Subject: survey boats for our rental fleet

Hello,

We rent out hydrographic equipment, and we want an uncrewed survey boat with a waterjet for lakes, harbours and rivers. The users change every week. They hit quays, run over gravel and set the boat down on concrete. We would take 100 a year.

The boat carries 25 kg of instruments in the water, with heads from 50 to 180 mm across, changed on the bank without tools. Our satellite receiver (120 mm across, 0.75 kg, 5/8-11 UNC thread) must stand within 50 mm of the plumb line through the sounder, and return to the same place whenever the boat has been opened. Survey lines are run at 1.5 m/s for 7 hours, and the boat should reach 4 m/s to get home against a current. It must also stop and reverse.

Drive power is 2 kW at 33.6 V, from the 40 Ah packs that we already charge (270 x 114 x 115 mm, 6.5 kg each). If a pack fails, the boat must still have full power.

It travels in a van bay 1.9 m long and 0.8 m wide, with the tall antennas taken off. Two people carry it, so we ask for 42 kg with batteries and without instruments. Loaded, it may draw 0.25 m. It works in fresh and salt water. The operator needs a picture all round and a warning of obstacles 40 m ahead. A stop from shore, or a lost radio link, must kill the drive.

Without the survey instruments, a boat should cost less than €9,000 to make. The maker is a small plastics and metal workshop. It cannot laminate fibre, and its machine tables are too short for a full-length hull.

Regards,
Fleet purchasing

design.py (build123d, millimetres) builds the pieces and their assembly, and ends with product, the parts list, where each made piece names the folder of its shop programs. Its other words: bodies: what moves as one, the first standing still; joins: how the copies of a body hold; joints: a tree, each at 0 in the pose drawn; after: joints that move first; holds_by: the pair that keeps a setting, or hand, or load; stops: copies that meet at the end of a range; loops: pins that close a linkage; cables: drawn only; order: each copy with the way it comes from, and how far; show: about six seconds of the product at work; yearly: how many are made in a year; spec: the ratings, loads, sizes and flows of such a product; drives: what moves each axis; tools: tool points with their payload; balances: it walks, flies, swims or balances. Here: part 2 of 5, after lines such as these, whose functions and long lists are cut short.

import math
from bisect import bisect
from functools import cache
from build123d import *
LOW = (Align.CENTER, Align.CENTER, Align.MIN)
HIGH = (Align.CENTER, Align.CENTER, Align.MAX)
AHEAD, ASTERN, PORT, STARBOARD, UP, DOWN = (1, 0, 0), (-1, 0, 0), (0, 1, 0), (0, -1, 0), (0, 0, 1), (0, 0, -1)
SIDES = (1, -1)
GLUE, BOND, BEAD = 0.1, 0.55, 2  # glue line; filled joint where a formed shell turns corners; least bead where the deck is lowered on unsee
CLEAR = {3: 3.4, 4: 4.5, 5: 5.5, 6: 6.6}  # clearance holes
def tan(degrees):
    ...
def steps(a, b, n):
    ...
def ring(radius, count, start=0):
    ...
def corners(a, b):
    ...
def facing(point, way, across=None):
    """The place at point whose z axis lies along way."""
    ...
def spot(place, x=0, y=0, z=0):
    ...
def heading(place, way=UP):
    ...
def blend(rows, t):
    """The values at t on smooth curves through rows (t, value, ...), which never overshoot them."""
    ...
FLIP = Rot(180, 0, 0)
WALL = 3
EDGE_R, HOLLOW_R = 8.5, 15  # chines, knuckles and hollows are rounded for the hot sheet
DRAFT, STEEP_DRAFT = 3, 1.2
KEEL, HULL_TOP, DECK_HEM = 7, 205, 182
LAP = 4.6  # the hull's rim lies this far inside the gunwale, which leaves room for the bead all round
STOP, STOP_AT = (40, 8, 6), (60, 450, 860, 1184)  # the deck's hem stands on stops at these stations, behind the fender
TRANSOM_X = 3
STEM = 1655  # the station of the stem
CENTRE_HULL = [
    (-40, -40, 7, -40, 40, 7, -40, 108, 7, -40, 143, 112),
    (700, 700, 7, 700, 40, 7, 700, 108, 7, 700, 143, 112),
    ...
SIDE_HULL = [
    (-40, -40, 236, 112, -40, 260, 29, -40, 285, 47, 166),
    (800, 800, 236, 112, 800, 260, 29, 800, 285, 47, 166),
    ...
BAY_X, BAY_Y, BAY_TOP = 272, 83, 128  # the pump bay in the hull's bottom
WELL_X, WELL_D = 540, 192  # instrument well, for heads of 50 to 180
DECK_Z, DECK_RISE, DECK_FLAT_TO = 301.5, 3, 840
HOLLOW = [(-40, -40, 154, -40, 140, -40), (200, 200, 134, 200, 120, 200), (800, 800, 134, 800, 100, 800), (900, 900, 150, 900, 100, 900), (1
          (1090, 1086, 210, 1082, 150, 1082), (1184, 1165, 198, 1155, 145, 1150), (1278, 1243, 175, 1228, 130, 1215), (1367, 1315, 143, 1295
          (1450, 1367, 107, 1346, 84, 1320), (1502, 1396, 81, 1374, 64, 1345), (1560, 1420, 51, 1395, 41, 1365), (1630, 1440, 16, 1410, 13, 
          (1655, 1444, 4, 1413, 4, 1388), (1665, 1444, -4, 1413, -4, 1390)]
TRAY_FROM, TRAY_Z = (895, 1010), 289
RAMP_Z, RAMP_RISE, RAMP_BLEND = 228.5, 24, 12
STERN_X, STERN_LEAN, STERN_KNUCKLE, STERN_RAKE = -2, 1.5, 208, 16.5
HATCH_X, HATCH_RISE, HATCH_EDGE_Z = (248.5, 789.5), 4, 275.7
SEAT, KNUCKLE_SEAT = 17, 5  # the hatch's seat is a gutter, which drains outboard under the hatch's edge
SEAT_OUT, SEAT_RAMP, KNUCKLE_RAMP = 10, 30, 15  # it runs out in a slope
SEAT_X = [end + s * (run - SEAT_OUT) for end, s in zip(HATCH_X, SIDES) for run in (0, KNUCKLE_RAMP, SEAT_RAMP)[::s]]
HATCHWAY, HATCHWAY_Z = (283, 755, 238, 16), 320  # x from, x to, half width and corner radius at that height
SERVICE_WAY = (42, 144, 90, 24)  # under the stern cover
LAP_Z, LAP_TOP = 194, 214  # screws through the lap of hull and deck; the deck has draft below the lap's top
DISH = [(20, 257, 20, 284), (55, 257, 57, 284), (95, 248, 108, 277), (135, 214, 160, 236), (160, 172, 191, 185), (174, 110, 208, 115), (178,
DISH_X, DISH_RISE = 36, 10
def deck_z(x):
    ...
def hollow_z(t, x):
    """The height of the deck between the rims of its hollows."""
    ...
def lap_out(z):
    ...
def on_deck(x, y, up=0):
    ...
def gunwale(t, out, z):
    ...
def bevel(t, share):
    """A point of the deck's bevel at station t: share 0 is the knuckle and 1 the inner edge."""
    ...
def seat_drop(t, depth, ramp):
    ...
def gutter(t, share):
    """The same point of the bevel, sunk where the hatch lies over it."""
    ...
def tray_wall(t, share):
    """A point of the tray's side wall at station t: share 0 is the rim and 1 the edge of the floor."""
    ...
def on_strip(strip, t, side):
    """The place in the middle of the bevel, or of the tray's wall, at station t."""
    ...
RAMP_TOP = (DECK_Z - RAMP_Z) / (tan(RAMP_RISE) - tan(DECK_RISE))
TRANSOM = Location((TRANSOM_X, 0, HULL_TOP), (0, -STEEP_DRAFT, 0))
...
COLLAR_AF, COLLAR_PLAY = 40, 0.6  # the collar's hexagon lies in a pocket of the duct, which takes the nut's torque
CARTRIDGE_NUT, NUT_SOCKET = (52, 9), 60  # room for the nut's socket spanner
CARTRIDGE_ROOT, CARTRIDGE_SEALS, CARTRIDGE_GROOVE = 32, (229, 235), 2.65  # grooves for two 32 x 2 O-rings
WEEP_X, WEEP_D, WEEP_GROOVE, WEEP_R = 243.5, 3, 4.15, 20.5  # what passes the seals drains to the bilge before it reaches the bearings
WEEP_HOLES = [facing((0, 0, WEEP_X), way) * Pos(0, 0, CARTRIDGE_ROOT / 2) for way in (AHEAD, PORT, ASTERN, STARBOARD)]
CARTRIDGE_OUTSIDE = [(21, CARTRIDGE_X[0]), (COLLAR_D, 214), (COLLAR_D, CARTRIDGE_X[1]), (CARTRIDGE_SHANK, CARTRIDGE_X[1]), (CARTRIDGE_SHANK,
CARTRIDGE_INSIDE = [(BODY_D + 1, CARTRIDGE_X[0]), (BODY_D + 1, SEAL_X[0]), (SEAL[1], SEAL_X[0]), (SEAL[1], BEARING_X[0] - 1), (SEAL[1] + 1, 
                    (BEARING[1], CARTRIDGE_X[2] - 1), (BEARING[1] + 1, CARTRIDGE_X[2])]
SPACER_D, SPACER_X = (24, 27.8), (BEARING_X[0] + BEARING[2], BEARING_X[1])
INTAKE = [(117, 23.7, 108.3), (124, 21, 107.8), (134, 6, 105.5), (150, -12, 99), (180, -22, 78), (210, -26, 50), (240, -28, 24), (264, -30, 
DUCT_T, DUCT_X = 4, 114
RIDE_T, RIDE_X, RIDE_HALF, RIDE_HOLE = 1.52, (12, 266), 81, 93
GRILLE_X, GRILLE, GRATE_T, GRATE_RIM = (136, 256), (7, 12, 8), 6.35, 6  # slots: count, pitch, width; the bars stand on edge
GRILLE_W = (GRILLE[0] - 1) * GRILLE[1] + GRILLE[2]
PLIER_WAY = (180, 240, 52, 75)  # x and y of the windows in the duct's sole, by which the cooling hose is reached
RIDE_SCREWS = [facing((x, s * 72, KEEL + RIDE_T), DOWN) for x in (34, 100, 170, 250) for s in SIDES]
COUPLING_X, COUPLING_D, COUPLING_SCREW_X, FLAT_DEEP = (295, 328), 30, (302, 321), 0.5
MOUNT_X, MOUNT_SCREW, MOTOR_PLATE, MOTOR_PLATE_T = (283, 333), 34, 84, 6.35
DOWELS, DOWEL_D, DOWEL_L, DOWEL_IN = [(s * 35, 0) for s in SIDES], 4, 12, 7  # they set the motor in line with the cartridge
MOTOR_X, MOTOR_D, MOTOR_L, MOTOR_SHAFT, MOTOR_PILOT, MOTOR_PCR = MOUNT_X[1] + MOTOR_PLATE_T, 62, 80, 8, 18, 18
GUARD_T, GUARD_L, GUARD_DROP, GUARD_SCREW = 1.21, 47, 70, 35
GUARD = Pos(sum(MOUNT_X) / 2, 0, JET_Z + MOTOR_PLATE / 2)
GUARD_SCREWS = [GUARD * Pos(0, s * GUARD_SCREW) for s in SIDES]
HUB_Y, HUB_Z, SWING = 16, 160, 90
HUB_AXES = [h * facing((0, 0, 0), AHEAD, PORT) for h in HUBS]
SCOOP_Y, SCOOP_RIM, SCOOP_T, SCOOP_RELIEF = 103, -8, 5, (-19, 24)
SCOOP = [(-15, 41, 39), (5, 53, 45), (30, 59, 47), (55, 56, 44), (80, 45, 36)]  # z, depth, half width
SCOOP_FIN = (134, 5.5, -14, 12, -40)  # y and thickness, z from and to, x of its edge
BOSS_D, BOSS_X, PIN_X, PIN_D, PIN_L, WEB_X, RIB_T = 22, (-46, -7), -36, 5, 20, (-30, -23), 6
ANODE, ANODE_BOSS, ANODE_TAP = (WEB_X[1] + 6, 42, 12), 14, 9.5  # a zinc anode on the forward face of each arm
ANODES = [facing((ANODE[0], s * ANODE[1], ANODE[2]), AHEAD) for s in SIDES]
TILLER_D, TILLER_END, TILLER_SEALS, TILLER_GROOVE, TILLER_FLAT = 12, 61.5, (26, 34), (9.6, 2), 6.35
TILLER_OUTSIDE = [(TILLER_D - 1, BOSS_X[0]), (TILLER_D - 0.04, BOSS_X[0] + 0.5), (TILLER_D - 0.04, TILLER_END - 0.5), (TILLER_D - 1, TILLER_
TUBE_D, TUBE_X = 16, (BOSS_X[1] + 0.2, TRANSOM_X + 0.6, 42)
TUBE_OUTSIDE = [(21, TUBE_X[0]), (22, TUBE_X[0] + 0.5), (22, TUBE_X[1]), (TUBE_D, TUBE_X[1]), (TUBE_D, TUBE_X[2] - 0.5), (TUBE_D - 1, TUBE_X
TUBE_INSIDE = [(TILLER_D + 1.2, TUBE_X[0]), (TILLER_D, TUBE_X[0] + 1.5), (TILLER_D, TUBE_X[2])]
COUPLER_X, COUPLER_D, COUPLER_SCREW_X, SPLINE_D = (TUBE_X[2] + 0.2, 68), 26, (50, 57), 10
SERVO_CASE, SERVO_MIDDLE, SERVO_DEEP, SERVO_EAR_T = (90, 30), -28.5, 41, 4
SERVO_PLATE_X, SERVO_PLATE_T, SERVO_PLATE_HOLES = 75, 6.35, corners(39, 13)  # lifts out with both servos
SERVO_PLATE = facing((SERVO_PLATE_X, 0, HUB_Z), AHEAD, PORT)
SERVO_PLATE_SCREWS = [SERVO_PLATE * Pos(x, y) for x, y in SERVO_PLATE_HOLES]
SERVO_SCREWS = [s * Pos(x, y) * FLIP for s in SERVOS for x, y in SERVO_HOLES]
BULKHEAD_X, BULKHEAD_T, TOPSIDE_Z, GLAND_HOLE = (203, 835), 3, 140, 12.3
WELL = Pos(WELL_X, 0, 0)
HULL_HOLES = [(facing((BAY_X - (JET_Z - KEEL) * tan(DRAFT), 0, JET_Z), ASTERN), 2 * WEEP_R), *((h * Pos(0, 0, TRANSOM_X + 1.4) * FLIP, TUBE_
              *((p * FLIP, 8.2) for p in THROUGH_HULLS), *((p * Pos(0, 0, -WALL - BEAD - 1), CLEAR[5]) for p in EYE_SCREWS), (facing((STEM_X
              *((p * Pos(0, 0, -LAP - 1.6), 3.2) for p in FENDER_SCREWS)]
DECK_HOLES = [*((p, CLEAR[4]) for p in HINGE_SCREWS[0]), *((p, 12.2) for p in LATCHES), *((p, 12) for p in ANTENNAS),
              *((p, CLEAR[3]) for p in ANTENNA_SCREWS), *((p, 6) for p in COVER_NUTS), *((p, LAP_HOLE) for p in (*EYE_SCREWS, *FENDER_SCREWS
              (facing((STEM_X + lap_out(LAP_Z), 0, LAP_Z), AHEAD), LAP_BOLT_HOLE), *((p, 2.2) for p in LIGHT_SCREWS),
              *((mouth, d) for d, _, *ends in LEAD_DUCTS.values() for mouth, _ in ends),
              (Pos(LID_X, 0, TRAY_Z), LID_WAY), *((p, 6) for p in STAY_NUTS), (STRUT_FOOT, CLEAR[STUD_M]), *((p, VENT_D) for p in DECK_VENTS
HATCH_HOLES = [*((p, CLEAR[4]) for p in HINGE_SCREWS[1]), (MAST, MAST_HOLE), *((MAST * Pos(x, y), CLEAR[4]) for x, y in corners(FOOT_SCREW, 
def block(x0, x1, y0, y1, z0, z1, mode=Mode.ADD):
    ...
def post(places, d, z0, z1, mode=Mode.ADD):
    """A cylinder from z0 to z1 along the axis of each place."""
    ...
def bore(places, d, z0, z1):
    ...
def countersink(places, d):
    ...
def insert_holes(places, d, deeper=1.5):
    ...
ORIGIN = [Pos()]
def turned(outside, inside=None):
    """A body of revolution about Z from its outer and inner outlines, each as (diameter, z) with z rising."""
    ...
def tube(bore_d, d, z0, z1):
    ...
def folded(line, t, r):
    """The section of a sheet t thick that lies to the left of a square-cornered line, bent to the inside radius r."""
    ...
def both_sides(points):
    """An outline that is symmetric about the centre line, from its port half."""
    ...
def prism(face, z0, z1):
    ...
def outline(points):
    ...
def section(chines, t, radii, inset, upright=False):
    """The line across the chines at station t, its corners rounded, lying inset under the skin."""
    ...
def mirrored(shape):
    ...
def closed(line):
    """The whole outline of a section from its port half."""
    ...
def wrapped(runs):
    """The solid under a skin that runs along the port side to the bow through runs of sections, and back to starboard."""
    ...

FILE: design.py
def hull_chines(t):
    c, s = blend(CENTRE_HULL, t), blend(SIDE_HULL, t)
    return [Vector(c[0], 1.5, c[1]), Vector(c[2:5]), Vector(c[5:8]), Vector(c[8:11]), Vector(s[0:3]), Vector(s[3:6]), Vector(s[6:9]), gunwale(t, -LAP - 0.8, s[9]), gunwale(t, -LAP + 0.4, 220)]


def under_hem(t, share):
    """A point of the hull's side behind a deck stop: share 0 is the stop's lower edge and 1 its upper."""
    low, high = hull_chines(t)[-2:]
    return low + (high - low) * ((DECK_HEM - STOP[1] * (1 - share) - low.Z) / (high.Z - low.Z))


@cache
def hull_skin(inset):
    tunnel = lambda t: blend([(0, HOLLOW_R), (1410, HOLLOW_R), (STEM, EDGE_R)], max(t, 0)) * 2
    return wrapped([[section(hull_chines, t, [EDGE_R, EDGE_R, *tunnel(t), EDGE_R, EDGE_R, EDGE_R], inset) for t in run] for run in ((-30, 700), steps(700, 1380, 20), steps(1380, STEM, 22))])


@cache
def pump_bay(grow):
    with BuildPart() as bay:
        with BuildSketch(Plane.XY.offset(KEEL - 10)):
            side = grow + 10 * tan(DRAFT)
            with Locations((BAY_X / 2 - 50, 0)):
                RectangleRounded(BAY_X + 100 + 2 * side, 2 * (BAY_Y + side), 24 + grow)
        extrude(amount=BAY_TOP - KEEL + 10 + grow, taper=DRAFT)
        fillet(bay.faces().sort_by(Axis.Z)[-1].edges(), HOLLOW_R + grow)
    return bay.part


@cache
def hull_body(inset):
    with BuildPart() as body:
        add(hull_skin(inset))
        add(pump_bay(inset), mode=Mode.SUBTRACT)
        mouths = [(e, e.bounding_box()) for e in body.edges().filter_by_position(Axis.Z, 0, KEEL + inset + 0.01)]
        fillet([e for e, b in mouths if 0 < b.max.X < BAY_X + 20 and (b.size.Y > 0.01 or abs(abs(b.min.Y) - BAY_Y - inset) < 2)], EDGE_R - inset)
        transom = Plane(TRANSOM * facing((inset, 0, 0), AHEAD))
        split(bisect_by=transom)
        fillet([e for e in body.edges() if abs(transom.to_local_coords(e @ 0.5).Z) < 0.01 and (e @ 0.5).Z < HULL_TOP + 10], EDGE_R - 0.7 - inset)
    return body.part


def drilled(holes):
    for d in sorted({d for _, d in holes}):
        bore([place for place, size in holes if size == d], d, -WALL - 2, 2)


def make_hull():
    with BuildPart() as hull:
        add(hull_body(0))
        add(hull_body(WALL), mode=Mode.SUBTRACT)
        split(bisect_by=Plane.XY.offset(HULL_TOP), keep=Keep.BOTTOM)
        bore([WELL], WELL_D, 0, KEEL + 2 * WALL)
        drilled(HULL_HOLES)
    return hull.part


def make_deck_stop():
    with BuildPart() as stop:
        with BuildSketch():
            RectangleRounded(*STOP[:2], 1)
        extrude(amount=STOP[2])
    return stop.part


def deck_chines(t):
    centre = blend(HOLLOW, t)[-1]
    top = [tray_wall(t, 0), tray_wall(t, 1), Vector(centre, 1.5, hollow_z(t, centre))]
    return [gunwale(t, lap_out(165), 165), gunwale(t, 0, LAP_TOP), gutter(t, 0), gutter(t, 1), *(p - seat_drop(t, SEAT, SEAT_RAMP) for p in top)]


def dish(inset):
    wires = []
    for k, z in ((0, DISH_Z - inset), (2, DISH_Z + DISH_RISE - inset)):
        port = [(*row[k:k + 2], z) for row in DISH]
        line = [*port, *((x, -y, z) for x, y, _ in port[-2::-1])]
        wires.append(Wire([Edge.make_spline(line, parameters=list(range(len(line)))), Edge.make_line(line[-1], line[0])]))
    return Solid.make_loft(wires, ruled=True)


@cache
def deck_skin(inset):
    stations = [-30, RAMP_TOP - RAMP_BLEND, RAMP_TOP + RAMP_BLEND, *SEAT_X, DECK_FLAT_TO - 1, *TRAY_FROM, 1380, STEM]
    return wrapped([[section(deck_chines, t, [12, EDGE_R, 14, 10, 12], inset, t < DECK_FLAT_TO) for t in steps(t0, t1, count)]
                    for t0, t1, count in zip(stations, stations[1:], (12, 4, 1, 6, 6, 6, 6, 6, 2, 4, 7, 16, 22))]).cut(dish(inset)).solid()


def cut_round(solid, tool, radius, above):
    """solid less tool, with the rim of the cut rounded."""
    box, part = tool.bounding_box(), solid.cut(tool).solid()
    inside = lambda p: all(lo - 1 < v < hi + 1 for lo, v, hi in zip(box.min, p, box.max)) and p.Z > above
    on = lambda shape, e: all(shape.shell().distance_to(e @ u) < 0.01 for u in (0.3, 0.7))
    return part.fillet(radius, [e for e in part.edges() if inside(e @ 0.5) and on(tool, e) and on(solid, e)]).solid()


def way_down(opening, level, grow):
    """The drafted shaft of an opening in the deck, which has its sizes at that level."""
    x0, x1, half, radius = opening
    with BuildPart() as shaft:
        for z in (150, 360):
            out = grow + (z - level) * tan(DRAFT)
            with BuildSketch(Plane.XY.offset(z)):
                with Locations(((x0 + x1) / 2, 0)):
                    RectangleRounded(x1 - x0 + 2 * out, 2 * (half + out), radius + out)
        loft(ruled=True)
    return shaft.part


@cache
def astern(inset):
    """All that lies behind the deck's stern face."""
    knuckle = Vector(STERN_X + inset, STERN_KNUCKLE - inset * tan((STERN_RAKE + STERN_LEAN) / 2))
    with BuildPart() as room:
        with BuildSketch(Plane.XZ) as side:
            Polygon(knuckle - Vector(tan(STERN_LEAN), 1) * 60, knuckle, knuckle + Vector(tan(STERN_RAKE), 1) * 122, (-90, 330), (-90, 148), align=None)
            fillet(side.vertices().sort_by_distance(knuckle)[0], 20 - inset)
        extrude(amount=400, both=True)
    return room.part


@cache
def deck_body(inset):
    body = cut_round(deck_skin(inset), way_down(HATCHWAY, HATCHWAY_Z, inset), EDGE_R - inset, 280)
    body = cut_round(body, way_down(SERVICE_WAY, 268, inset), EDGE_R - inset, 230)
    return cut_round(body, astern(inset), EDGE_R - 0.7 - inset, 170)


def make_deck():
    with BuildPart() as deck:
        add(deck_body(0))
        add(deck_body(WALL), mode=Mode.SUBTRACT)
        split(bisect_by=Plane.XY.offset(DECK_HEM))
        drilled(DECK_HOLES)
    return deck.part


@cache
def hatch_body(inset):
    """The hatch's outer body in the frame of its edges, running on past both ends."""
    chines = lambda t: [gunwale(t, 0, LAP_TOP), bevel(t, 0), bevel(t, 1), Vector(t, 1.5, deck_z(t))]
    lid = Solid.make_loft([closed(section(chines, t, [EDGE_R, 14], inset, True)) for t in steps(HATCH_X[0] - 30, HATCH_X[1] + 30, 8)])
    with BuildPart() as swell:
        for a, b, x, share in SWELL:
            with BuildSketch(Location((x, 0, deck_z(x) * (1 - share) + SWELL_TOP * share - inset), (0, -DECK_RISE * (1 - share), 0))):
                Ellipse(a, b)
        loft()
    return lid.fuse(swell.part).solid().transform_shape(Matrix(HATCH.inverse().wrapped.Transformation()))


def make_hatch():
    with BuildPart() as hatch:
        add(hatch_body(0))
        block(*HATCH_ENDS, -400, 400, 0, 100, Mode.INTERSECT)
        add(hatch_body(WALL), mode=Mode.SUBTRACT)
        drilled([(HATCH.inverse() * place, d) for place, d in HATCH_HOLES])
    return hatch.part


def rim_outline():
    x0, x1, half, radius = HATCHWAY
    with BuildSketch() as plan:
        for out, mode in zip(RIM_OUT[::-1], (Mode.ADD, Mode.SUBTRACT)):
            RectangleRounded(x1 - x0 + 2 * out, 2 * (half + out), radius + out, mode=mode)
    return plan.sketch


def make_rim_tape():
    with BuildPart() as tape:
        extrude(rim_outline(), RIM_TAPE_T)
    return tape.part


def make_hatchway_rim():
    with BuildPart() as rim:
        extrude(rim_outline(), RIM_H)
    return rim.part


def make_hatch_gasket():
    with BuildPart() as gasket:
        extrude(rim_outline(), GASKET_H)
        fillet(gasket.edges().group_by(Axis.Z)[-1], GASKET_H / 2)
    return gasket.part


def make_hatch_doubler():
    with BuildPart() as doubler:
        with BuildSketch():
            for (x0, x1, half), radius, mode in ((DOUBLER, 30, Mode.ADD), (DOUBLER_WAY, 12, Mode.SUBTRACT)):
                with Locations(((x0 + x1) / 2, 0)):
                    RectangleRounded(x1 - x0, 2 * half, radius, mode=mode)
            x0, x1, width = DOUBLER_SLOT
            with Locations(*(((x0 + x1) / 2, s * RAIL_Y) for s in SIDES)):
                SlotOverall(x1 - x0, width, mode=Mode.SUBTRACT)
            with Locations((HINGE_HOLES[1], 0)):
                with GridLocations(HINGE_PITCH, 2 * HINGE_Y, 2, 2):
                    Circle(CLEAR[4] / 2, mode=Mode.SUBTRACT)
        extrude(amount=BACKING_T)
    return doubler.part


def make_hinge_pad():
    with BuildPart() as pad:
        with BuildSketch():
            RectangleRounded(*HINGE_PAD[:2], 4)
        extrude(amount=HINGE_PAD[2])
        bore([Pos(s * HINGE_PITCH / 2, 0) for s in SIDES], 4, 0, HINGE_PAD[2])
    return pad.part


def make_spring_pad():
    """Spreads the push of the gas spring over the hatchway's wall; the tip of its stud places it."""
    (length, width, thickness), (aft, above) = STRUT_PAD, STRUT_PAD_HOLE
    with BuildPart() as pad:
        with BuildSketch():
            with Locations((length / 2 - aft, width / 2 - above)):
                RectangleRounded(length, width, 4)
        extrude(amount=thickness)
        bore(ORIGIN, STUD_M, 0, thickness)
    return pad.part


def make_latch_pad():
    latch = on_deck(LATCH_X, 0)
    with BuildPart() as pad:
        block(LATCH_PAD_X, BULKHEAD_X[1] - BOND, -LATCH_PAD_W / 2, LATCH_PAD_W / 2, 300, 360)
        split(bisect_by=Plane(latch * Pos(0, 0, -LATCH_GRIP)))
        add(deck_skin(WALL), mode=Mode.INTERSECT)
        bore([latch], 12.4, -LATCH_GRIP, 0)
    return pad.part


def channel(x0, x1, width):
    with BuildPart() as section:
        block(x0, x1, -width / 2, width / 2, 0, FRAME_H)
        block(x0, x1, FRAME_WALL - width / 2, width / 2 - FRAME_WALL, FRAME_WALL, FRAME_H, Mode.SUBTRACT)
    return section.part


RAIL_HOLES = [Pos(HINGE_HOLES[1] + x, y) * FLIP for x, y in corners(HINGE_PITCH / 2, RAIL_Y - HINGE_Y)]  # one rail serves either side
RAIL_STAYS = [facing((STAY_X, s * RAIL_W / 2, FRAME_H / 2), (0, s, 0)) for s in SIDES]


def make_hatch_rail():
    with BuildPart() as rail:
        add(channel(*FRAME_X, RAIL_W))
        bore(RAIL_HOLES, CLEAR[4], -FRAME_WALL, 0)
        bore(RAIL_STAYS, CLEAR[4], -FRAME_WALL, 0)
        bore([RAIL_STUD], CLEAR[STUD_M], -FRAME_WALL, 0)
    return rail.part


def make_hatch_beam():
    half = RAIL_EDGE - RAIL_W - GLUE
    return channel(-half, half, FRAME_W)


# ======== Fender

@cache
def fender_body():
    side = [gunwale(t, FENDER_OUT, 0) for t in steps(800, 1400, 8)]
    nose, beam = FENDER_BOW[-1], side[0].Y
    with BuildPart() as body:
        with BuildSketch(Plane.XY.offset(FENDER_Z[0])):
            with BuildLine():
                FilletPolyline((FENDER_AFT, 0), (FENDER_AFT, beam), (side[0].X, beam), radius=FENDER_OUT)
                Spline((side[0].X, beam), *side[1:], *FENDER_BOW, tangents=(AHEAD, STARBOARD))
                Polyline(nose, (nose[0], 0))
                mirror(about=Plane.XZ)
            make_face()
        extrude(amount=FENDER_Z[1] - FENDER_Z[0], dir=UP)
        fillet([*body.edges().group_by(Axis.Z)[0], *body.edges().group_by(Axis.Z)[-1]], FENDER_R)
    return body.part


@cache
def deck_plug():
    """The deck's outer body, round which the fender is stretched."""
    return cut_round(deck_skin(0), astern(0), EDGE_R - 0.7, 170)


def grip_slot(grow=0):
    x0, x1, half = GRIP
    with BuildSketch() as slot:
        with Locations(((x0 + x1) / 2, 0)):
            RectangleRounded(x1 - x0 + 2 * grow, 2 * (half + grow), 12 + grow)
    return slot.sketch


def core_blank():
    seat, out = Vector(spot(FENDER_SCREWS[0], z=FENDER_GRIP)), Vector(heading(FENDER_SCREWS[0]))
    aft = Vector(UP).cross(out)
    side = [*(gunwale(t, CORE_COVER, 0) for t in (STEM, 1630, 1550)), seat + aft * 18, seat - aft * 7]
    with BuildPart() as core:
        with BuildSketch(Plane.XY.offset(CORE_Z)):
            Polygon(*both_sides([*((p.X, p.Y) for p in side), *CORE_CORNER]), align=None)
            add(grip_slot(3), mode=Mode.SUBTRACT)
        extrude(amount=CORE_T, dir=UP)
    return core.part


def make_grip_core():
    with BuildPart() as core:
        add(core_blank())
        for place, d, _ in FENDER_HOLES:
            bore([place], d, -80, 0)
    return core.part


def fender_blank():
    """The fender as moulded, with its core."""
    with BuildPart() as fender:
        add(fender_body())
        extrude(Plane.XY.offset(FENDER_Z[0]) * grip_slot(), FENDER_Z[1] - FENDER_Z[0], mode=Mode.SUBTRACT)
        fillet(fender.edges(Select.LAST).filter_by(Plane.XY), GRIP_R)
        add(deck_plug(), mode=Mode.SUBTRACT)
        block(-60, 10, -FENDER_GAP, FENDER_GAP, 160, 230, Mode.SUBTRACT)
    return fender.part


def make_fender():
    with BuildPart() as fender:
        add(fender_blank())
        add(core_blank(), mode=Mode.SUBTRACT)
        for place, small, large in FENDER_HOLES:
            with Locations(place):  # the wide hole ends in the drill's point
                add(turned([(small, -80), (small, (small - large) / 2 * tan(31)), (large, 0), (large, 80)]), mode=Mode.SUBTRACT)
    return fender.part


def make_stem_block():
    """The breasthook that takes the bow bolt and both screws of the fender. It is bonded while the bolt holds it in line with the hull's hole."""
    x, inner, outer = STEM_WING
    with BuildPart() as pad:
        with BuildSketch(Plane.XY.offset(LAP_Z - 11)):
            Polygon(*both_sides([STEM_TAIL, (STEM_BLOCK_X, 20), (x, inner), (x, outer), (STEM_X, outer)]), align=None)
        extrude(amount=21, dir=UP)
        add(hull_skin(WALL + GLUE), mode=Mode.INTERSECT)
        bore([BOW], BOW_BOLT_HOLE, BOW_BOLT_X[0], STEM_X)
        bore([BOW], BOW_BOLT_M + 1, STEM_TAIL[0], BOW_BOLT_X[0])
        bore(FENDER_SCREWS, 3.2, -30, 0)
    return pad.part


# ======== Foredeck

@cache
def hump(drop=0):
    """The body that lies drop under the cowl's surface."""
    wires = []
    for x in steps(HUMP[0][0], HUMP[-1][0], 30):
        crown, side = (hump_z(x, y) - drop / heading(on_hump(x, y))[2] for y in (0, 270))
        port, starboard = Vector(x, 270, side), Vector(x, -270, side)
        wires.append(Wire([Edge.make_bezier(port, (x, 0, 2 * crown - side), starboard), *Wire.make_polygon([starboard, (x, -270, 100), (x, 270, 100), port], False).edges()]))
    return Solid.make_loft(wires)


def ahead_of(line, z):
    """The outline, at the height z, of all that lies ahead of a curve across the foredeck, from its port half."""
    port = [(x, y, z) for x, y in [*line, (line[-1][0] + 3, 275)]]
    curve = [*((x, -y, z) for x, y, _ in port[:0:-1]), *port]
    return Wire([Edge.make_spline(curve, parameters=[p[1] for p in curve]), *Wire.make_polygon([curve[-1], (1600, 275, z), (1600, -275, z), curve[0]], False).edges()])


def before_toe():
    """All that lies ahead of the coaming's blunt foot."""
    line = []
    for y, x, run in COAMING:
        foot = x - run * (hump_z(x, y) - deck_z(x))
        line.append((x - run * (hump_z(x, y) - deck_z(foot) - COAMING_TOE), y))
    return prism(Face(ahead_of(line, 0)), 300, 400)


@cache
def before_coaming(shift, lean=1, narrow=1):
    """All that lies ahead of the coaming's sloping face, moved forward by shift and narrowed; without lean, ahead of its top edge."""
    wires = [ahead_of([(x + shift + lean * run * (z - hump_z(x, y)), y * narrow) for y, x, run in COAMING], z) for z in (335, 400)]
    ahead = Solid.make_loft(wires, ruled=True)
    return ahead.fuse(Solid.make_box(500, 550, 100, Plane((1100, -275, 240)))).solid()


@cache
def rim(t):
    """The plan of the foredeck's rim, just within the inner edge of the deck's bevel."""
    return tuple(bevel(t, 1.12))[:2]


def foredeck_plan():
    edge = [rim(t) for t in (780, 900, *steps(1000, 1620, 14))]
    line = Edge.make_spline([*edge, (rim(STEM)[0], 0)], tangents=[AHEAD, STARBOARD])
    return prism(Face(Wire([line, mirrored(line), Edge.make_line(edge[0], (edge[0][0], -edge[0][1]))])), 250, 420)


def cowl_plan():
    trim = [rim(t) for t in steps(1070, 1520, 15)]  # the router trims the sides in short chords
    return prism(outline(both_sides([(700, COWL_Y), (1040, COWL_Y), *trim])), 250, 420)


def oval(radius):
    with BuildPart() as body:
        with BuildSketch(Plane.XY.offset(340)):
            with Locations((sum(PLATE_X) / 2, 0)):
                SlotCenterToCenter(PLATE_X[1] - PLATE_X[0], 2 * radius)
        extrude(amount=70)
    return body.part


def notch_outline(grow, narrow=(0, 0), z=(0, 0)):
    (x0, y0), (x1, y1) = NOTCH
    y0, y1 = y0 + grow - narrow[0], y1 + grow - narrow[1]
    side = [(x0 - grow, y0, z[0]), (x1, y1, z[1]), (x1 + 70, y1 + 18, z[1])]
    return Wire.make_polygon([*((x, -y, h) for x, y, h in side), *side[::-1]])

def make_cowl():
    with BuildPart() as cowl:
        add(hump())
        add(cowl_plan(), mode=Mode.INTERSECT)
        add(before_coaming(1, 0), mode=Mode.INTERSECT)
        add(hump(COWL_T), mode=Mode.SUBTRACT)
        add(oval(PLATE_R + 0.4), mode=Mode.SUBTRACT)
        add(prism(Face(notch_outline(0.3)), 250, 420), mode=Mode.SUBTRACT)
        add(deck_skin(0), mode=Mode.SUBTRACT)
        bore(HOOD_SCREWS[:2], 2.2, -6, 1)
        bore(HOOD_SCREWS[2:], CLEAR[3], -6, 1)
    return cowl.part


def make_ledge():
    with BuildPart() as ledge:
        add(hump(COWL_T + GLUE))
        add(oval(LEDGE_R[1]), mode=Mode.INTERSECT)
        add(hump(LEDGE_DROP[1]), mode=Mode.SUBTRACT)
        add(oval(PLATE_R + 0.4).cut(hump(LEDGE_DROP[0])), mode=Mode.SUBTRACT)
        add(oval(LEDGE_R[0]), mode=Mode.SUBTRACT)
        post(PLATE_SCREWS, 7, -7, -PLATE_T)
        bore(PLATE_SCREWS, 4, -9.5, 0)
    return ledge.part


def make_coaming():
    with BuildPart() as coaming:
        add(before_coaming(0))
        add(before_coaming(COAMING_T, narrow=COAMING_INSIDE), mode=Mode.SUBTRACT)
        add(before_coaming(COAMING_SEAT, 0, COAMING_INSIDE), mode=Mode.SUBTRACT)
        add(hump(), mode=Mode.INTERSECT)
        add(before_coaming(1 - 2 * GLUE, 0).cut(hump(COWL_T + GLUE)), mode=Mode.SUBTRACT)
        add(deck_skin(0).moved(Pos(0, 0, GLUE)), mode=Mode.SUBTRACT)
        add(prism(outline(both_sides([(700, COAMING_END[0][1]), *COAMING_END, (1050, COAMING_END[1][1])])), 300, 400), mode=Mode.INTERSECT)
        add(before_toe(), mode=Mode.INTERSECT)
    return coaming.part


def bay_lip():
    """The lip under the cowl's edge, with blind bosses for the hood's forward screws."""
    foot, tip, high = SCREW_BOSS
    bosses = raised(HOOD_SCREWS[2:], -COWL_T)
    with BuildPart() as lip:
        add(prism(Face(notch_outline(BAY_LIP)), 250, 420))
        add(hump(COWL_T + GLUE + BAY_WALL), mode=Mode.SUBTRACT)
        with Locations(*bosses):
            Cone(tip / 2, foot / 2, high, align=HIGH)
        add(hump(COWL_T + GLUE), mode=Mode.INTERSECT)
        split(bisect_by=Plane.YZ.offset(BAY_LIP_END), keep=Keep.BOTTOM)
        bore(bosses, 2.2, 1 - high, 0)
    return lip.part


def make_radar_bay():
    with BuildPart() as bay:
        add(hump())
        add(prism(Face(notch_outline(0)), 250, 420), mode=Mode.INTERSECT)
        add(bay_lip())
        add(foredeck_plan(), mode=Mode.INTERSECT)
        levels = [notch_outline(-BAY_WALL, BAY_FOOT, (BAY_FLOOR, BAY_FLOOR)), notch_outline(-BAY_WALL, z=BAY_CREASE), notch_outline(-BAY_WALL, z=(400, 400))]
        add(Solid.make_loft(levels, ruled=True), mode=Mode.SUBTRACT)
        add(deck_skin(0).moved(Pos(2 * GLUE, 0, 1.5 * GLUE)), mode=Mode.SUBTRACT)
        lid = [Pos(LID_X, 0, BAY_FLOOR)]
        bore(lid, LID_D + 0.8, -LID_T, 1)
        bore(lid, 2 * LID_SCREW - 10, -10, 0)
        bore([lid[0] * Pos(0, s * LID_SCREW) for s in SIDES], 4, -10, 0)
        with BuildSketch(RADAR):
            RectangleRounded(RADAR_FACE[0] + 0.6, RADAR_FACE[1] + 0.6, 4.3)
            with GridLocations(2 * RADAR_SCREW, 0, 2, 1):
                Circle(CLEAR[3] / 2)
        extrude(amount=BAY_WALL + 1, mode=Mode.SUBTRACT)
    return bay.part


def make_bay_lid():
    with BuildPart() as lid:
        Cylinder(LID_D / 2, LID_T, align=HIGH)
        post(ORIGIN, LID_WAY - 2, TRAY_Z - BAY_FLOOR - 1, 0)
        post(ORIGIN, LID_GASKET[1] + 4, TRAY_Z - BAY_FLOOR + LID_GASKET[2] - 1, 0)
        screws = [Pos(0, s * LID_SCREW) for s in SIDES]
        bore(screws, CLEAR[3], -LID_T, 0)
        countersink(screws, 3)
    return lid.part


def make_bay_gasket():
    return tube(*LID_GASKET[:2], 0, LID_GASKET[2])


def make_screw_boss():
    """Bonded under a shell, it gives a tapping screw its length of thread and closes the hole."""
    foot, tip, high = SCREW_BOSS
    with BuildPart() as boss:
        Cone(tip / 2, foot / 2, high, align=HIGH)
        bore(ORIGIN, 2.2, 1 - high, 0)
    return boss.part


def hood_body(inset):
    """A crowned roof, whose round shoulders run out into the cowl in hollow flanks."""
    wires = []
    for x, top, crown, edge, foot in HOOD:
        at = lambda y, z: Vector(x, y - inset, z - inset)
        flank = Edge.make_bezier(at(top - 10, edge), at(top + 6, edge - 1.5), at(top + 2, hump_z(x, top + 2) + HOOD_TOE), at(foot, hump_z(x, foot) + HOOD_TOE))
        shoulder, toe = flank @ 0, flank @ 1
        roof = Edge.make_three_point_arc(shoulder, (x, 0, crown - inset), (x, -shoulder.Y, shoulder.Z))
        wires.append(Wire([roof, flank, mirrored(flank), *Wire.make_polygon([toe, (x, toe.Y, 300), (x, -toe.Y, 300), (x, -toe.Y, toe.Z)], False).edges()]))
    return Solid.make_loft(wires)


def make_hood():
    with BuildPart() as hood:
        add(hood_body(0))
        add(hood_body(BAY_WALL).intersect(prism(Face(notch_outline(-BAY_WALL)), 250, 420)), mode=Mode.SUBTRACT)
        with BuildSketch(Plane.XZ):
            with BuildLine():
                Spline(*HOOD_FRONT)
                Polyline(HOOD_FRONT[-1], (HOOD_FRONT[-1][0], 300), (1350, 300), (1350, HOOD_FRONT[0][1]), HOOD_FRONT[0])
            make_face()
        extrude(amount=120, both=True, mode=Mode.SUBTRACT)
        with BuildSketch(Plane.XY.offset(366)):
            with Locations((sum(HOOD_LIP), 0)):
                Circle(HOOD_LIP[1])
        extrude(amount=20, mode=Mode.SUBTRACT)
        post(HOOD_SCREWS, 8, -1, HOOD_SEAT)
        add(hump(), mode=Mode.SUBTRACT)
        bore(HOOD_SCREWS, CLEAR[3], -2, 10)
        bore(HOOD_SCREWS, 6.2, HOOD_SEAT, 20)
    return hood.part


def make_camera_plate():
    with BuildPart() as plate:
        add(hump())
        add(oval(PLATE_R), mode=Mode.INTERSECT)
        add(hump(PLATE_T).cut(Solid.make_cylinder(CUP_FLANGE, 30, Plane((DOME_X, 0, DOME_SEAT)))), mode=Mode.SUBTRACT)
        with Locations((DOME_X, 0, DOME_Z - 4.5)):  # collar round the dome
            Cone(DOME_R + 14, DOME_R + 1.6, 9, align=LOW)
        bore([CAMERA], 2 * DOME_R + 0.8, 360, 410)
        with Locations(CAMERA):
            add(tube(147, 152.4, DOME_SEAT, DOME_SEAT + 1.5), mode=Mode.SUBTRACT)
        insert_holes(CUP_SCREWS, 3)
        bore(PLATE_SCREWS, PLATE_HOLE, -5, 0)
        countersink([p * Pos(0, 0, -0.2) for p in PLATE_SCREWS], 3)
    return plate.part


def make_plate_tape():
    with BuildPart() as tape:
        add(hump(LEDGE_DROP[0] - TAPE[2]))
        add(oval(TAPE[1]).cut(oval(TAPE[0])), mode=Mode.INTERSECT)
        add(hump(LEDGE_DROP[0]), mode=Mode.SUBTRACT)
    return tape.part


def make_lens(side=1):
    wires = []
    for t in steps(LIGHT[0][0], LIGHT[-1][0], 28):
        height, place = blend(LIGHT, t)[0], on_strip(bevel, t, 1)
        half = (bevel(t, 0) - bevel(t, 1)).length / 2
        with BuildSketch() as cut:
            Polygon((1 - half, -7), (half + 0.5, -7), (half + 0.5 - height / 5, height), (1 - half + height / 4, height), align=None)
            fillet(cut.vertices().group_by(Axis.Y)[-1], 2)
        wires.append(place * facing((0, 0, 0), AHEAD, PORT) * cut.sketch.face().outer_wire())
    with BuildPart() as lens:
        add(Solid.make_loft(wires))
        add(deck_skin(0).moved(Pos(heading(LAMPS[0], (0, 0, LIGHT_BED)))), mode=Mode.SUBTRACT)
        post(LIGHT_SCREWS[:2], 8, 0, 1)  # it stands on two lands, in a bed of sealant
        for (length, width), top in ((LAMP_BOARD, LAMP_UP + BOARD_T), ((LAMP_BOARD[0] - 4, LAMP_BOARD[1] - 3), 10)):
            with Locations(LAMPS[0] * Pos(0, 0, -2)):
                Box(length + 0.5, width + 0.5, top + 2, align=LOW, mode=Mode.SUBTRACT)
        bore(LIGHT_SCREWS[:2], 3.2, -2, 5)
        bore(LIGHT_SCREWS[:2], 6.2, LIGHT_SEAT, 8)
    return lens.part if side > 0 else mirrored(lens.part)


def make_port_lens():
    return make_lens(1)


def make_starboard_lens():
    return make_lens(-1)


def board(size, holes=()):
    with BuildPart() as bare:
        Box(*size, BOARD_T, align=LOW)
        if holes:
            bore([Pos(x, y) for x, y in holes], 3.2, 0, BOARD_T)
    return bare.part


def make_lamp_board():
    return board(LAMP_BOARD)


def make_socket_boss():
    depth = SOCKET.position.Z - deck_z(SOCKET.position.X)
    with BuildPart() as boss:
        with Locations(SOCKET):
            Cone(SOCKET_BOSS[0] / 2 + 1.5, SOCKET_BOSS[1] / 2, depth + 2, align=HIGH)
        add(deck_skin(0), mode=Mode.SUBTRACT)
        bore([SOCKET], 10, -20, 0)
        bore(SOCKET_SCREWS, 1.7, -7, 0)
    return boss.part


# ======== Mast

def make_mast_foot():
    with BuildPart() as foot:
        with BuildSketch():
            RectangleRounded(FOOT_W, FOOT_W, FOOT_R)
        extrude(amount=FOOT_H)
        chamfer(foot.edges().group_by(Axis.Z)[-1], (FOOT_W - FOOT_TOP_W) / 2)
        bore(ORIGIN, MAST_HOLE, 0, FOOT_H)
        bore([Pos(x, y) for x, y in corners(FOOT_SCREW, FOOT_SCREW)], 4, 0, FOOT_TAP)
    return foot.part


def make_mast_backing():
    with BuildPart() as plate:
        with BuildSketch():
            RectangleRounded(FOOT_W, FOOT_W, FOOT_R)
            Circle(MAST_HOLE / 2, mode=Mode.SUBTRACT)
            with Locations(*corners(FOOT_SCREW, FOOT_SCREW)):
                Circle(CLEAR[4] / 2, mode=Mode.SUBTRACT)
        extrude(amount=BACKING_T)
    return plate.part


def make_mast():
    with BuildPart() as mast:
        add(turned(MAST_OUTSIDE))
        bore(ORIGIN, MAST_BORE, MAST_END, MAST_H + STUD_L)
        bore([MAST.inverse() * LEAD_WAY], LEAD_HOLE, 0, MAST_D)  # the whip's lead enters here
    return mast.part


def arm_outline():
    with BuildSketch() as plan:
        with BuildSketch(mode=Mode.PRIVATE) as eyes:
            Circle(ARM_BOSS / 2)
            with Locations((-ARM_REACH, 0)):
                Circle(ARM_TIP / 2)
        lean = math.asin((ARM_BOSS - ARM_TIP) / 2 / ARM_REACH)
        touch = [(x - d / 2 * math.sin(lean), d / 2 * math.cos(lean)) for x, d in ((-ARM_REACH, ARM_TIP), (0, ARM_BOSS))]
        add(eyes.sketch)
        Polygon(*both_sides(touch), align=None)
        with Locations((ARM_LUG / 2, 0)):
            RectangleRounded(ARM_LUG, ARM_LUG_W, 2)
        fillet([v for v in plan.vertices() if abs(abs(v.Y) - ARM_LUG_W / 2) < 0.01 and 5 < v.X < ARM_BOSS / 2], 3.5)
    return plan.sketch


def make_whip_arm():
    x0, x1, width = ARM_SLOT
    with BuildPart() as arm:
        extrude(arm_outline(), ARM_T)
        with BuildSketch():
            Circle(MAST_D / 2 + 0.01)
            with Locations(((x0 + x1) / 2, 0)):
                SlotOverall(x1 - x0, width)
            with Locations((-ARM_REACH, 0)):
                Circle(CLEAR[6] / 2)
            Rectangle(ARM_LUG + 1, ARM_SLIT, align=(Align.MIN, Align.CENTER))
        extrude(amount=ARM_T, mode=Mode.SUBTRACT)
        block(x1 - 3, -MAST_D / 2 + 2, -ARM_GROOVE[0] / 2, ARM_GROOVE[0] / 2, 0, ARM_GROOVE[1], Mode.SUBTRACT)
        block(-ARM_REACH - ARM_TIP, ARM_STEP[0], -ARM_TIP, ARM_TIP, 0, ARM_STEP[1], Mode.SUBTRACT)
        clamp = [facing((ARM_CLAMP, 0, ARM_T / 2), PORT)]
        bore(clamp, CLEAR[4], 0, ARM_LUG_W)
        bore(clamp, 4, -ARM_LUG_W, 0)
    return arm.part


# ======== Stern

def make_antenna_pad():
    with BuildPart() as pad:
        with BuildSketch() as plan:
            Polygon(*ANTENNA_PAD, align=None)
            fillet(plan.vertices(), 6)
            Circle(6, mode=Mode.SUBTRACT)
            with Locations(*ring(ANTENNA_PCD / 2, 4, 45)):  # tapped M3, so that a socket is changed from outside
                Circle(3 / 2, mode=Mode.SUBTRACT)
        extrude(amount=ANTENNA_PAD_T / 2, both=True)
    return pad.part


def cover_outline(hole):
    with BuildSketch() as plan:
        Polygon(*both_sides(COVER), align=None)
        fillet(plan.vertices(), 8)
        with Locations(*COVER_HOLES):
            Circle(hole / 2, mode=Mode.SUBTRACT)
    return plan.sketch


def make_stern_cover():
    with BuildPart() as cover:
        extrude(cover_outline(CLEAR[4]), COVER_T)
    return cover.part


def make_cover_gasket():
    x0, x1, half, radius = SERVICE_WAY
    stretch = 1 / math.cos(math.radians(RAMP_RISE))
    with BuildPart() as gasket:
        with BuildSketch():
            add(cover_outline(10))
            with Locations(((x0 + x1) / 2 * stretch, 0)):
                RectangleRounded((x1 - x0) * stretch + 20, 2 * half + 18, radius + 9, mode=Mode.SUBTRACT)
        extrude(amount=COVER_GASKET_T)
    return gasket.part


def make_stern_panel():
    with BuildPart() as panel:
        with BuildSketch() as plan:
            Polygon(*PANEL, align=None)
            fillet(plan.vertices(), 3)
        extrude(amount=PANEL_T / 2, both=True)
    return panel.part


def eye_blade():
    """The blade of a stern eye, as (distance astern, height)."""
    foot = EYE_FOOT[1] / 2
    with BuildSketch() as blade:
        with BuildLine():
            inner, outer = EYE_AFT - EYE_W / 2, EYE_AFT + EYE_W / 2
            FilletPolyline((inner, EYE_UP), (inner, foot), (EYE_T + EYE_R, foot), radius=2.5)
            FilletPolyline((EYE_T + EYE_R, foot), (EYE_T + EYE_R, -foot), (outer, -foot), (outer, EYE_UP), radius=(0, 10))
            CenterArc((EYE_AFT, EYE_UP), EYE_W / 2, 0, 180)
        make_face()
        for height, d in ((EYE_UP, EYE_D), (BAR_UP, CLEAR[5])):
            with Locations((EYE_AFT, height)):
                Circle(d / 2, mode=Mode.SUBTRACT)
    return blade.sketch


def make_eye(side=1):
    with BuildPart() as eye:
        bend = folded([(0, -EYE_FOOT[0]), (0, EYE_T / 2), (-EYE_T - EYE_R - 1, EYE_T / 2)], EYE_T, EYE_R)
        extrude(bend, EYE_FOOT[1] / 2, both=True)
        extrude(Plane(origin=(0, 0, 0), x_dir=ASTERN, z_dir=PORT) * eye_blade(), EYE_T / 2, both=True)
        bore([facing((0, -y, 0), ASTERN) for y in EYE_HOLES], CLEAR[5], 0, EYE_T)
    return eye.part if side > 0 else mirrored(eye.part)


def make_port_eye():
    return make_eye(1)


def make_starboard_eye():
    return make_eye(-1)


EYE_PAD_HOLES = [EYE_PADS[0].inverse() * p for p in EYE_SCREWS[:2]]


def make_eye_pad():
    with BuildPart() as pad:
        with BuildSketch():
            with Locations((0, HULL_TOP - 1 - LAP_Z - EYE_PAD[1] / 2)):
                RectangleRounded(*EYE_PAD[:2], 8)
        extrude(amount=EYE_PAD[2])
        bore(EYE_PAD_HOLES, 5, -20, 0)
    return pad.part


def make_crossbar():
    return tube(BAR_D - 2 * BAR_WALL, BAR_D, PLUG_HEAD - BAR_HALF, BAR_HALF - PLUG_HEAD)


def make_bar_plug():
    return turned(PLUG_OUTSIDE, [(5, -PLUG_L), (5, 0)])


# ======== Waterjet

def make_nozzle():
    with BuildPart() as nozzle:
        add(turned(NOZZLE_OUTSIDE, NOZZLE_INSIDE))
        bore([Pos(x, y) for x, y in PUMP_BOLTS], CLEAR[5], NOZZLE_FLANGE_X, STATOR_X[0])
    return nozzle.part


def make_wear_ring():
    return turned(RING_OUTSIDE, RING_INSIDE)


def make_stator(stock=0):
    x0, x1 = STATOR_X
    bolts = [Pos(x, y) for x, y in PUMP_BOLTS]
    with BuildPart() as stator:
        post(ORIGIN, RING_D + 6, x0, x1)
        post(bolts, 11, x0, x1)
        block(TAP_Y - 6, -RING_D / 2, -6, 6, x0 + 12, x1)
        bore(ORIGIN, PUMP_BORE, x0, x1)
        bore(ORIGIN, SPIGOT_D + 0.3, x0, x0 + SPIGOT_L + 0.2)
        bore(ORIGIN, RING_D - 2 * stock, RING_X[0], x1)
        bore(bolts, CLEAR[5], x0, x1)
        add(turned([(6, 12), (18, 24), (28, 38), (HUB_D, 54), (HUB_D, x1)]))
        vane = outline([(12, -1.5), (PUMP_BORE / 2 + 1, -1.5), (PUMP_BORE / 2 + 1, 1.5), (12, 1.5)])
        with PolarLocations(0, VANES, 18):
            add(Solid.extrude_linear_with_rotation(vane, (0, 0, 0), (0, 0, x1 - x0 - 10), -15).moved(Pos(0, 0, x0 + 6)))
        bore(ORIGIN, 22, BUSH_X, x1)  # room for the impeller's nut
        bore(ORIGIN, BUSH_D - 2 * stock, JOURNAL_X[0] - 2, BUSH_X)  # seat of the tail bush
        bore(ORIGIN, 3, 0, JOURNAL_X[0])
        insert_holes([Pos(TAP_Y, 0, x1)], 5)  # cooling tap
        bore([Pos(TAP_Y, 0)], 4, x0 + 18, x1)
        bore([facing((0, 0, x0 + 21), ASTERN)], 4, PUMP_BORE / 2 + 3, -TAP_Y)
        block(-PUMP_BORE / 2 - 6, -PUMP_BORE / 2 - 2, -3.6, 3.6, *SIEVE_X, Mode.SUBTRACT)
        with Locations((-PUMP_BORE / 2 - 1, 0, sum(SIEVE_X) / 2)):
            with GridLocations(0, SIEVE_PITCH, 1, 3):
                Box(4, SIEVE_SLOT, SIEVE_X[1] - SIEVE_X[0], mode=Mode.SUBTRACT)
    return stator.part


def sector(r0, r1, a0, a1):
    with BuildSketch() as fan:
        with BuildLine():
            arcs = [CenterArc((0, 0), r, a0, a1 - a0) for r in (r0, r1)]
            for u in (0, 1):
                Line(arcs[0] @ u, arcs[1] @ u)
        make_face()
    return fan.sketch.face()


def blade_angle(height):
    return 360 * height / BLADE_PITCH


def make_impeller():
    x0, x1 = BLADE_X
    thick, land = blade_angle(BLADE_T), blade_angle(BLADE_LAND)
    blade = Solid.extrude_linear_with_rotation(sector(HUB_D / 2 - 1, IMPELLER_D / 2 + 1, -thick, 0), (0, 0, 0), (0, 0, x1 - x0), blade_angle(x1 - x0)).moved(Pos(0, 0, x0))
    with BuildPart() as impeller:
        with PolarLocations(0, BLADES):
            add(blade.intersect(prism(sector(10, IMPELLER_D / 2, land - thick, blade_angle(x1 - x0) - land), x0 - 1, x1 + 1)))
        add(turned([p for p in IMPELLER_OUTSIDE if p[0] <= HUB_D], IMPELLER_INSIDE))
        block(0, SEAT_D / 2 + 1.4, -KEYWAY_W / 2, KEYWAY_W / 2, HUB_X[0], HUB_X[2], Mode.SUBTRACT)
    return impeller.part


def make_shaft():
    with BuildPart() as shaft:
        add(turned(SHAFT_OUTSIDE))
        for x in SHAFT_GROOVE_X:
            add(tube(SHAFT_GROOVE[0], SHAFT_D + 1, x, x + SHAFT_GROOVE[1]), mode=Mode.SUBTRACT)
        with BuildSketch(Plane.YZ.offset(SEAT_D / 2 - 1.8)):
            with Locations((0, KEY_X)):
                SlotOverall(KEY[1], KEY[0], rotation=90)
        extrude(amount=3, mode=Mode.SUBTRACT)
        block(SHAFT_D / 2 - FLAT_DEEP, SHAFT_D, -5, 5, COUPLING_SCREW_X[0] - 5, SHAFT_END, Mode.SUBTRACT)
    return shaft.part


def collar_section(play=0):
    with BuildSketch() as flats:
        RegularPolygon((COLLAR_AF + play) / 2, 6, major_radius=False)
        Circle((COLLAR_D + play) / 2, mode=Mode.INTERSECT)
    return flats.sketch


def make_cartridge():
    with BuildPart() as cartridge:
        add(turned(CARTRIDGE_OUTSIDE, CARTRIDGE_INSIDE))
        with BuildSketch(Plane.XY.offset(CARTRIDGE_X[0])):
            Circle(COLLAR_D)
            RegularPolygon(COLLAR_AF / 2, 6, major_radius=False, mode=Mode.SUBTRACT)
        extrude(amount=CARTRIDGE_X[1] - CARTRIDGE_X[0], mode=Mode.SUBTRACT)
        bore(ORIGIN, BORE_GROOVE[0], BEARING_END, BEARING_END + BORE_GROOVE[1])
        for x, width in (*((x, CARTRIDGE_GROOVE) for x in CARTRIDGE_SEALS), (WEEP_X - WEEP_GROOVE / 2, WEEP_GROOVE)):
            add(tube(CARTRIDGE_ROOT, COLLAR_D, x, x + width), mode=Mode.SUBTRACT)
        bore(WEEP_HOLES, WEEP_D, -8, 1)
    return cartridge.part


def make_bearing_spacer():
    return tube(*SPACER_D, *SPACER_X)


def intake(grow):
    wires = []
    for x in steps(INTAKE[0][0], INTAKE[-1][0], 21):
        floor, roof = blend(INTAKE, x)
        wires.append(Wire.make_ellipse(PUMP_BORE / 2 + grow, (roof - floor) / 2 + grow * 1.3, Plane(facing((x, 0, (roof + floor) / 2), AHEAD, PORT))))
    return Solid.make_loft(wires)


def grille_outline(grow):
    with BuildSketch() as plan:
        with Locations((sum(GRILLE_X) / 2, 0)):
            RectangleRounded(GRILLE_X[1] - GRILLE_X[0] + 2 * grow, GRILLE_W + 2 * grow, GRILLE[2] / 2 + grow)
    return plan.sketch


def make_intake_grate():
    with BuildPart() as grate:
        with BuildSketch():
            add(grille_outline(GRATE_RIM))
            with Locations((sum(GRILLE_X) / 2, 0)):
                with GridLocations(0, GRILLE[1], 1, GRILLE[0]):
                    SlotOverall(GRILLE_X[1] - GRILLE_X[0], GRILLE[2], mode=Mode.SUBTRACT)
        extrude(amount=GRATE_T)
    return grate.part


def make_duct(stock=0):
    sole = KEEL + RIDE_T
    with BuildPart() as duct:
        add(intake(DUCT_T))
        post([JET], PUMP_FLANGE, DUCT_X, DUCT_X + 11)
        post([JET], COLLAR_D + 8, 170, BAY_X)
        block(DUCT_X, BAY_X, -BAY_Y, BAY_Y, sole, sole + DUCT_T)
        block(BAY_X - 11, BAY_X, -44, 44, sole, 104)
        block(200, BAY_X, -2, 2, sole, JET_Z)
        block(DUCT_X + 10, BAY_X, -GRILLE_W / 2 - GRATE_RIM - DUCT_T, GRILLE_W / 2 + GRATE_RIM + DUCT_T, sole, sole + GRATE_T + DUCT_T)
        for s in SIDES:
            block(RIDE_X[0] + 8, BAY_X - 20, s * (BAY_Y - 6), s * BAY_Y, sole, 36)
            block(RIDE_X[0] + 8, DUCT_X, s * 66, s * BAY_Y, sole, sole + DUCT_T)
            block(*PLIER_WAY[:2], s * PLIER_WAY[2], s * PLIER_WAY[3], sole, sole + DUCT_T, Mode.SUBTRACT)
        post(RIDE_SCREWS, 12, -10, 0)
        add(pump_bay(-BOND).moved(Pos(BOND, 0, 0)), mode=Mode.INTERSECT)
        block(BAY_X - 1.5, BAY_X, -BAY_Y, BAY_Y, sole, KEEL + 2 * EDGE_R, Mode.SUBTRACT)  # filled joint at the bay's rounded mouth
        split(bisect_by=Plane.XY.offset(sole))
        add(intake(0), mode=Mode.SUBTRACT)
        extrude(Plane.XY.offset(sole) * grille_outline(GRATE_RIM + 0.3), GRATE_T, mode=Mode.SUBTRACT)
        bore([JET], RING_D - 2 * stock, DUCT_X, RING_X[1])
        extrude(JET * Pos(0, 0, CARTRIDGE_X[1]) * collar_section(COLLAR_PLAY), CARTRIDGE_X[1] - 150, dir=ASTERN, mode=Mode.SUBTRACT)
        with Locations(JET):  # the cartridge's seat, with a lead-in for its O-rings
            add(turned([(CARTRIDGE_D + 1.4, CARTRIDGE_X[1]), (CARTRIDGE_D - 2 * stock, CARTRIDGE_X[1] + 2), (CARTRIDGE_D - 2 * stock, BAY_X)]), mode=Mode.SUBTRACT)
        block(WEEP_X - WEEP_GROOVE / 2, BAY_X, -WEEP_D / 2, WEEP_D / 2, JET_Z - WEEP_R, JET_Z, Mode.SUBTRACT)
        insert_holes([JET * Pos(x, y, DUCT_X) * FLIP for x, y in PUMP_BOLTS], 5)
        insert_holes(RIDE_SCREWS, 4)
    return duct.part


RIDE_TOP = BAY_TOP - 2


def ride_flange():
    """The upturned end of the ride plate, as (y, height above the keel)."""
    root = 2 * RIDE_T
    with BuildSketch() as flange:
        Polygon((-RIDE_HALF, root), (RIDE_HALF, root), (RIDE_HALF, 14), (RIDE_HALF - 5.5, RIDE_TOP - KEEL), (5.5 - RIDE_HALF, RIDE_TOP - KEEL), (-RIDE_HALF, 14), align=None)
        fillet(flange.vertices().group_by(Axis.Y)[-1], HOLLOW_R)
        with Locations((0, JET_Z - KEEL)):
            Circle(RIDE_HOLE / 2, mode=Mode.SUBTRACT)
    return flange.sketch


def ride_sole():
    with BuildSketch() as sole:
        Polygon(*both_sides([(RIDE_X[0] + 2 * RIDE_T, RIDE_HALF), (RIDE_X[1], RIDE_HALF)]), align=None)
        fillet(sole.vertices().group_by(Axis.X)[-1], 20)
        add(grille_outline(0), mode=Mode.SUBTRACT)
        with Locations(*(spot(p)[:2] for p in RIDE_SCREWS)):
            Circle(CLEAR[4] / 2, mode=Mode.SUBTRACT)
    return sole.sketch


def make_ride_plate():
    with BuildPart() as plate:
        extrude(Plane.XZ * folded([(RIDE_X[0], 8), (RIDE_X[0], 0), (RIDE_X[0] + 8, 0)], RIDE_T, RIDE_T), RIDE_HALF, both=True)
        extrude(ride_sole(), RIDE_T, dir=UP)
        extrude(Plane.YZ.offset(RIDE_X[0]) * ride_flange(), RIDE_T, dir=AHEAD)
    return plate.part


def make_motor_mount(stock=0):
    half = MOTOR_PLATE / 2
    with BuildPart() as mount:
        block(BAY_X - 10, MOUNT_X[0], -half - 4, half + 4, JET_Z - half, JET_Z + half + 2)
        add(pump_bay(WALL), mode=Mode.SUBTRACT)
        for s in SIDES:
            block(*MOUNT_X, s * (MOUNT_SCREW - 6), s * half, JET_Z - half, JET_Z + half)
            block(MOUNT_X[0] + 2, MOUNT_X[1], s * (MOUNT_SCREW - 2), s * half, KEEL + WALL, JET_Z - half)
        block(*MOUNT_X, -half, half, JET_Z - half, JET_Z - half + 5)
        with BuildSketch(Plane.XZ):
            with Locations((sum(MOUNT_X) / 2, JET_Z)):
                RectangleRounded(30, 46, 10)
        extrude(amount=half, both=True, mode=Mode.SUBTRACT)
        bore([JET], CARTRIDGE_D - 2 * stock, BAY_X - 10, MOUNT_X[0])
        bore([JET], NUT_SOCKET, *MOUNT_X)
        block(BAY_X - 10, MOUNT_X[0], -WEEP_D / 2, WEEP_D / 2, JET_Z - 31, JET_Z, Mode.SUBTRACT)  # the weep comes out under the nut
        bore(on_jet(DOWELS, MOUNT_X[1]), DOWEL_D - 2 * stock, -12, 0)
        insert_holes([JET * Pos(x, y, MOUNT_X[1]) for x, y in corners(MOUNT_SCREW, MOUNT_SCREW)], 5)
        insert_holes(GUARD_SCREWS, 4, 2)
    return mount.part

GUARD_HALF = MOTOR_PLATE / 2 + GUARD_T


def make_coupling_guard():
    with BuildPart() as guard:
        bends = folded([(-GUARD_HALF, -GUARD_DROP), (-GUARD_HALF, 0), (GUARD_HALF, 0), (GUARD_HALF, -GUARD_DROP)], GUARD_T, GUARD_T)
        extrude(Plane.YZ * bends, GUARD_L / 2, both=True)
        bore([GUARD.inverse() * p for p in GUARD_SCREWS], CLEAR[4], 0, GUARD_T)
    return guard.part


def make_motor_plate():
    with BuildPart() as plate:
        with BuildSketch():
            RectangleRounded(MOTOR_PLATE, MOTOR_PLATE, 8)
            Circle(MOTOR_PILOT / 2, mode=Mode.SUBTRACT)
            with Locations(*ring(MOTOR_PCR, 4, 45)):
                Circle(CLEAR[4] / 2, mode=Mode.SUBTRACT)
            with Locations(*corners(MOUNT_SCREW, MOUNT_SCREW)):
                Circle(CLEAR[5] / 2, mode=Mode.SUBTRACT)
            with Locations(*DOWELS):
                Circle(DOWEL_D / 2 + 0.01, mode=Mode.SUBTRACT)
        extrude(amount=MOTOR_PLATE_T)
    return plate.part


# ======== Deflectors

def scoop_body(inset, to=SCOOP_RIM):
    """The scoop's outer body down to the plane x = to; its ends have draft."""
    wires = []
    for z in steps(SCOOP[0][0] - 2 - inset, SCOOP[-1][0] + 2 + inset, 12):
        depth, half = blend(SCOOP, z)
        wires.append(Wire.make_ellipse(depth - inset, half - inset, Plane((0, SCOOP_Y, z))))
    body = Solid.make_loft(wires)
    if not inset:
        for z, s in ((SCOOP[0][0], 1), (SCOOP[-1][0], -1)):
            body = body.split(Plane((SCOOP_RIM, 0, z), z_dir=(tan(1.5), 0, s)))
    return body.split(Plane((to, 0, 0), z_dir=ASTERN))


ARM_TOP = SCOOP[-1][0] - 4
ARM_OUTLINE = [(-3, 8), (SCOOP_Y - 44, ARM_TOP), (SCOOP_Y - 24, ARM_TOP), (SCOOP_Y - 24, -11), (0, -9)]


def arm_body():
    return Solid.extrude_taper(Plane.YZ.offset(SCOOP_RIM) * outline(ARM_OUTLINE), (WEB_X[0] - SCOOP_RIM, 0, 0), 2)


def deflector_blank():
    """The port deflector as cast: its arm is a web with a rib along the upper edge."""
    (y0, z0), (y1, _) = ARM_OUTLINE[:2]
    with BuildPart() as casting:
        add(arm_body())
        with BuildSketch(Plane.YZ.offset(WEB_X[1])):
            Polygon((BOSS_D, -30), (SCOOP_Y, -30), (SCOOP_Y, ARM_TOP - RIB_T), (y1 + RIB_T / 2, ARM_TOP - RIB_T), (BOSS_D, z0 + BOSS_D - y0 - RIB_T), align=None)
        extrude(amount=-WEB_X[1], dir=AHEAD, mode=Mode.SUBTRACT)
        add(scoop_body(0))
        y, thick, low, high, edge = SCOOP_FIN
        with BuildSketch(Plane.YZ.offset(SCOOP_RELIEF[0])):
            with Locations((y, (low + high) / 2)):
                Rectangle(thick, high - low)
        extrude(amount=edge - SCOOP_RELIEF[0], taper=2)
        add(scoop_body(SCOOP_T, 0), mode=Mode.SUBTRACT)
        with BuildSketch(Plane.XZ.offset(-2 * BOSS_D)):  # room for the nozzle
            Polygon((SCOOP_RELIEF[0], -30), (0, -30), (0, SCOOP_RELIEF[1] + 19), (SCOOP_RELIEF[0], SCOOP_RELIEF[1]), align=None)
        extrude(amount=SCOOP_Y + 20, dir=PORT, mode=Mode.SUBTRACT)
        with Locations(facing((0, 0, 0), AHEAD)):
            add(turned([(BOSS_D - 2, BOSS_X[0]), (BOSS_D, BOSS_X[1])]))
        with Locations(ANODES[0]):
            Cone(ANODE_BOSS / 2 + 1, ANODE_BOSS / 2, ANODE[0] - WEB_X[1], align=HIGH)
    return casting.part


def make_deflector(side=1):
    with BuildPart() as deflector:
        add(deflector_blank())
        bore([facing((0, 0, 0), AHEAD)], TILLER_D, BOSS_X[0], BOSS_X[1])
        bore([Pos(PIN_X, 0, 0)], PIN_D, -BOSS_D, BOSS_D)
        bore(ANODES[:1], 5, -ANODE_TAP, 0)
    return deflector.part if side > 0 else mirrored(deflector.part)


def make_port_deflector():
    return make_deflector(1)


def make_starboard_deflector():
    return make_deflector(-1)


def make_tiller():
    with BuildPart() as tiller:
        add(turned(TILLER_OUTSIDE))
        for x in TILLER_SEALS:
            add(tube(TILLER_GROOVE[0], TILLER_D + 1, x, x + TILLER_GROOVE[1]), mode=Mode.SUBTRACT)
        bore([facing((0, 0, PIN_X), PORT)], PIN_D, -TILLER_D, TILLER_D)
        block(-TILLER_D, TILLER_D, TILLER_D / 2 - 1, TILLER_D, COUPLER_SCREW_X[0] - TILLER_FLAT / 2, COUPLER_SCREW_X[1] + TILLER_FLAT / 2, Mode.SUBTRACT)  # flat for the set screws
    return tiller.part


def make_stern_tube():
    return turned(TUBE_OUTSIDE, TUBE_INSIDE)


def make_servo_bracket():
    sole, side = BAY_TOP + WALL, SERVO_PLATE_HOLES[0][0]
    with BuildPart() as bracket:
        block(0, SERVO_PLATE_X, -side - 2, side + 2, sole, sole + 4)
        block(0, 16, -side - 2, side + 2, sole, HUB_Z + 16)
        post(HUB_AXES, TUBE_D + 8, 0, 36)
        for s in SIDES:
            block(0, SERVO_PLATE_X, s * (side - 2), s * (side + 2), sole, HUB_Z + 16)
        post(SERVO_PLATE_SCREWS, 12, -12, 0)
        split(bisect_by=Plane(TRANSOM * facing((WALL, 0, 0), AHEAD)))
        split(bisect_by=Plane((TRANSOM_X + WALL + 8, 0, sole), z_dir=(1, 0, 1)))
        bore(HUB_AXES, TUBE_D + 0.3, 0, 40)
        insert_holes(SERVO_PLATE_SCREWS, 5)
    return bracket.part


SERVO_TAPS = [SERVO_PLATE.inverse() * p * Pos(0, 0, -SERVO_EAR_T) for p in SERVO_SCREWS]
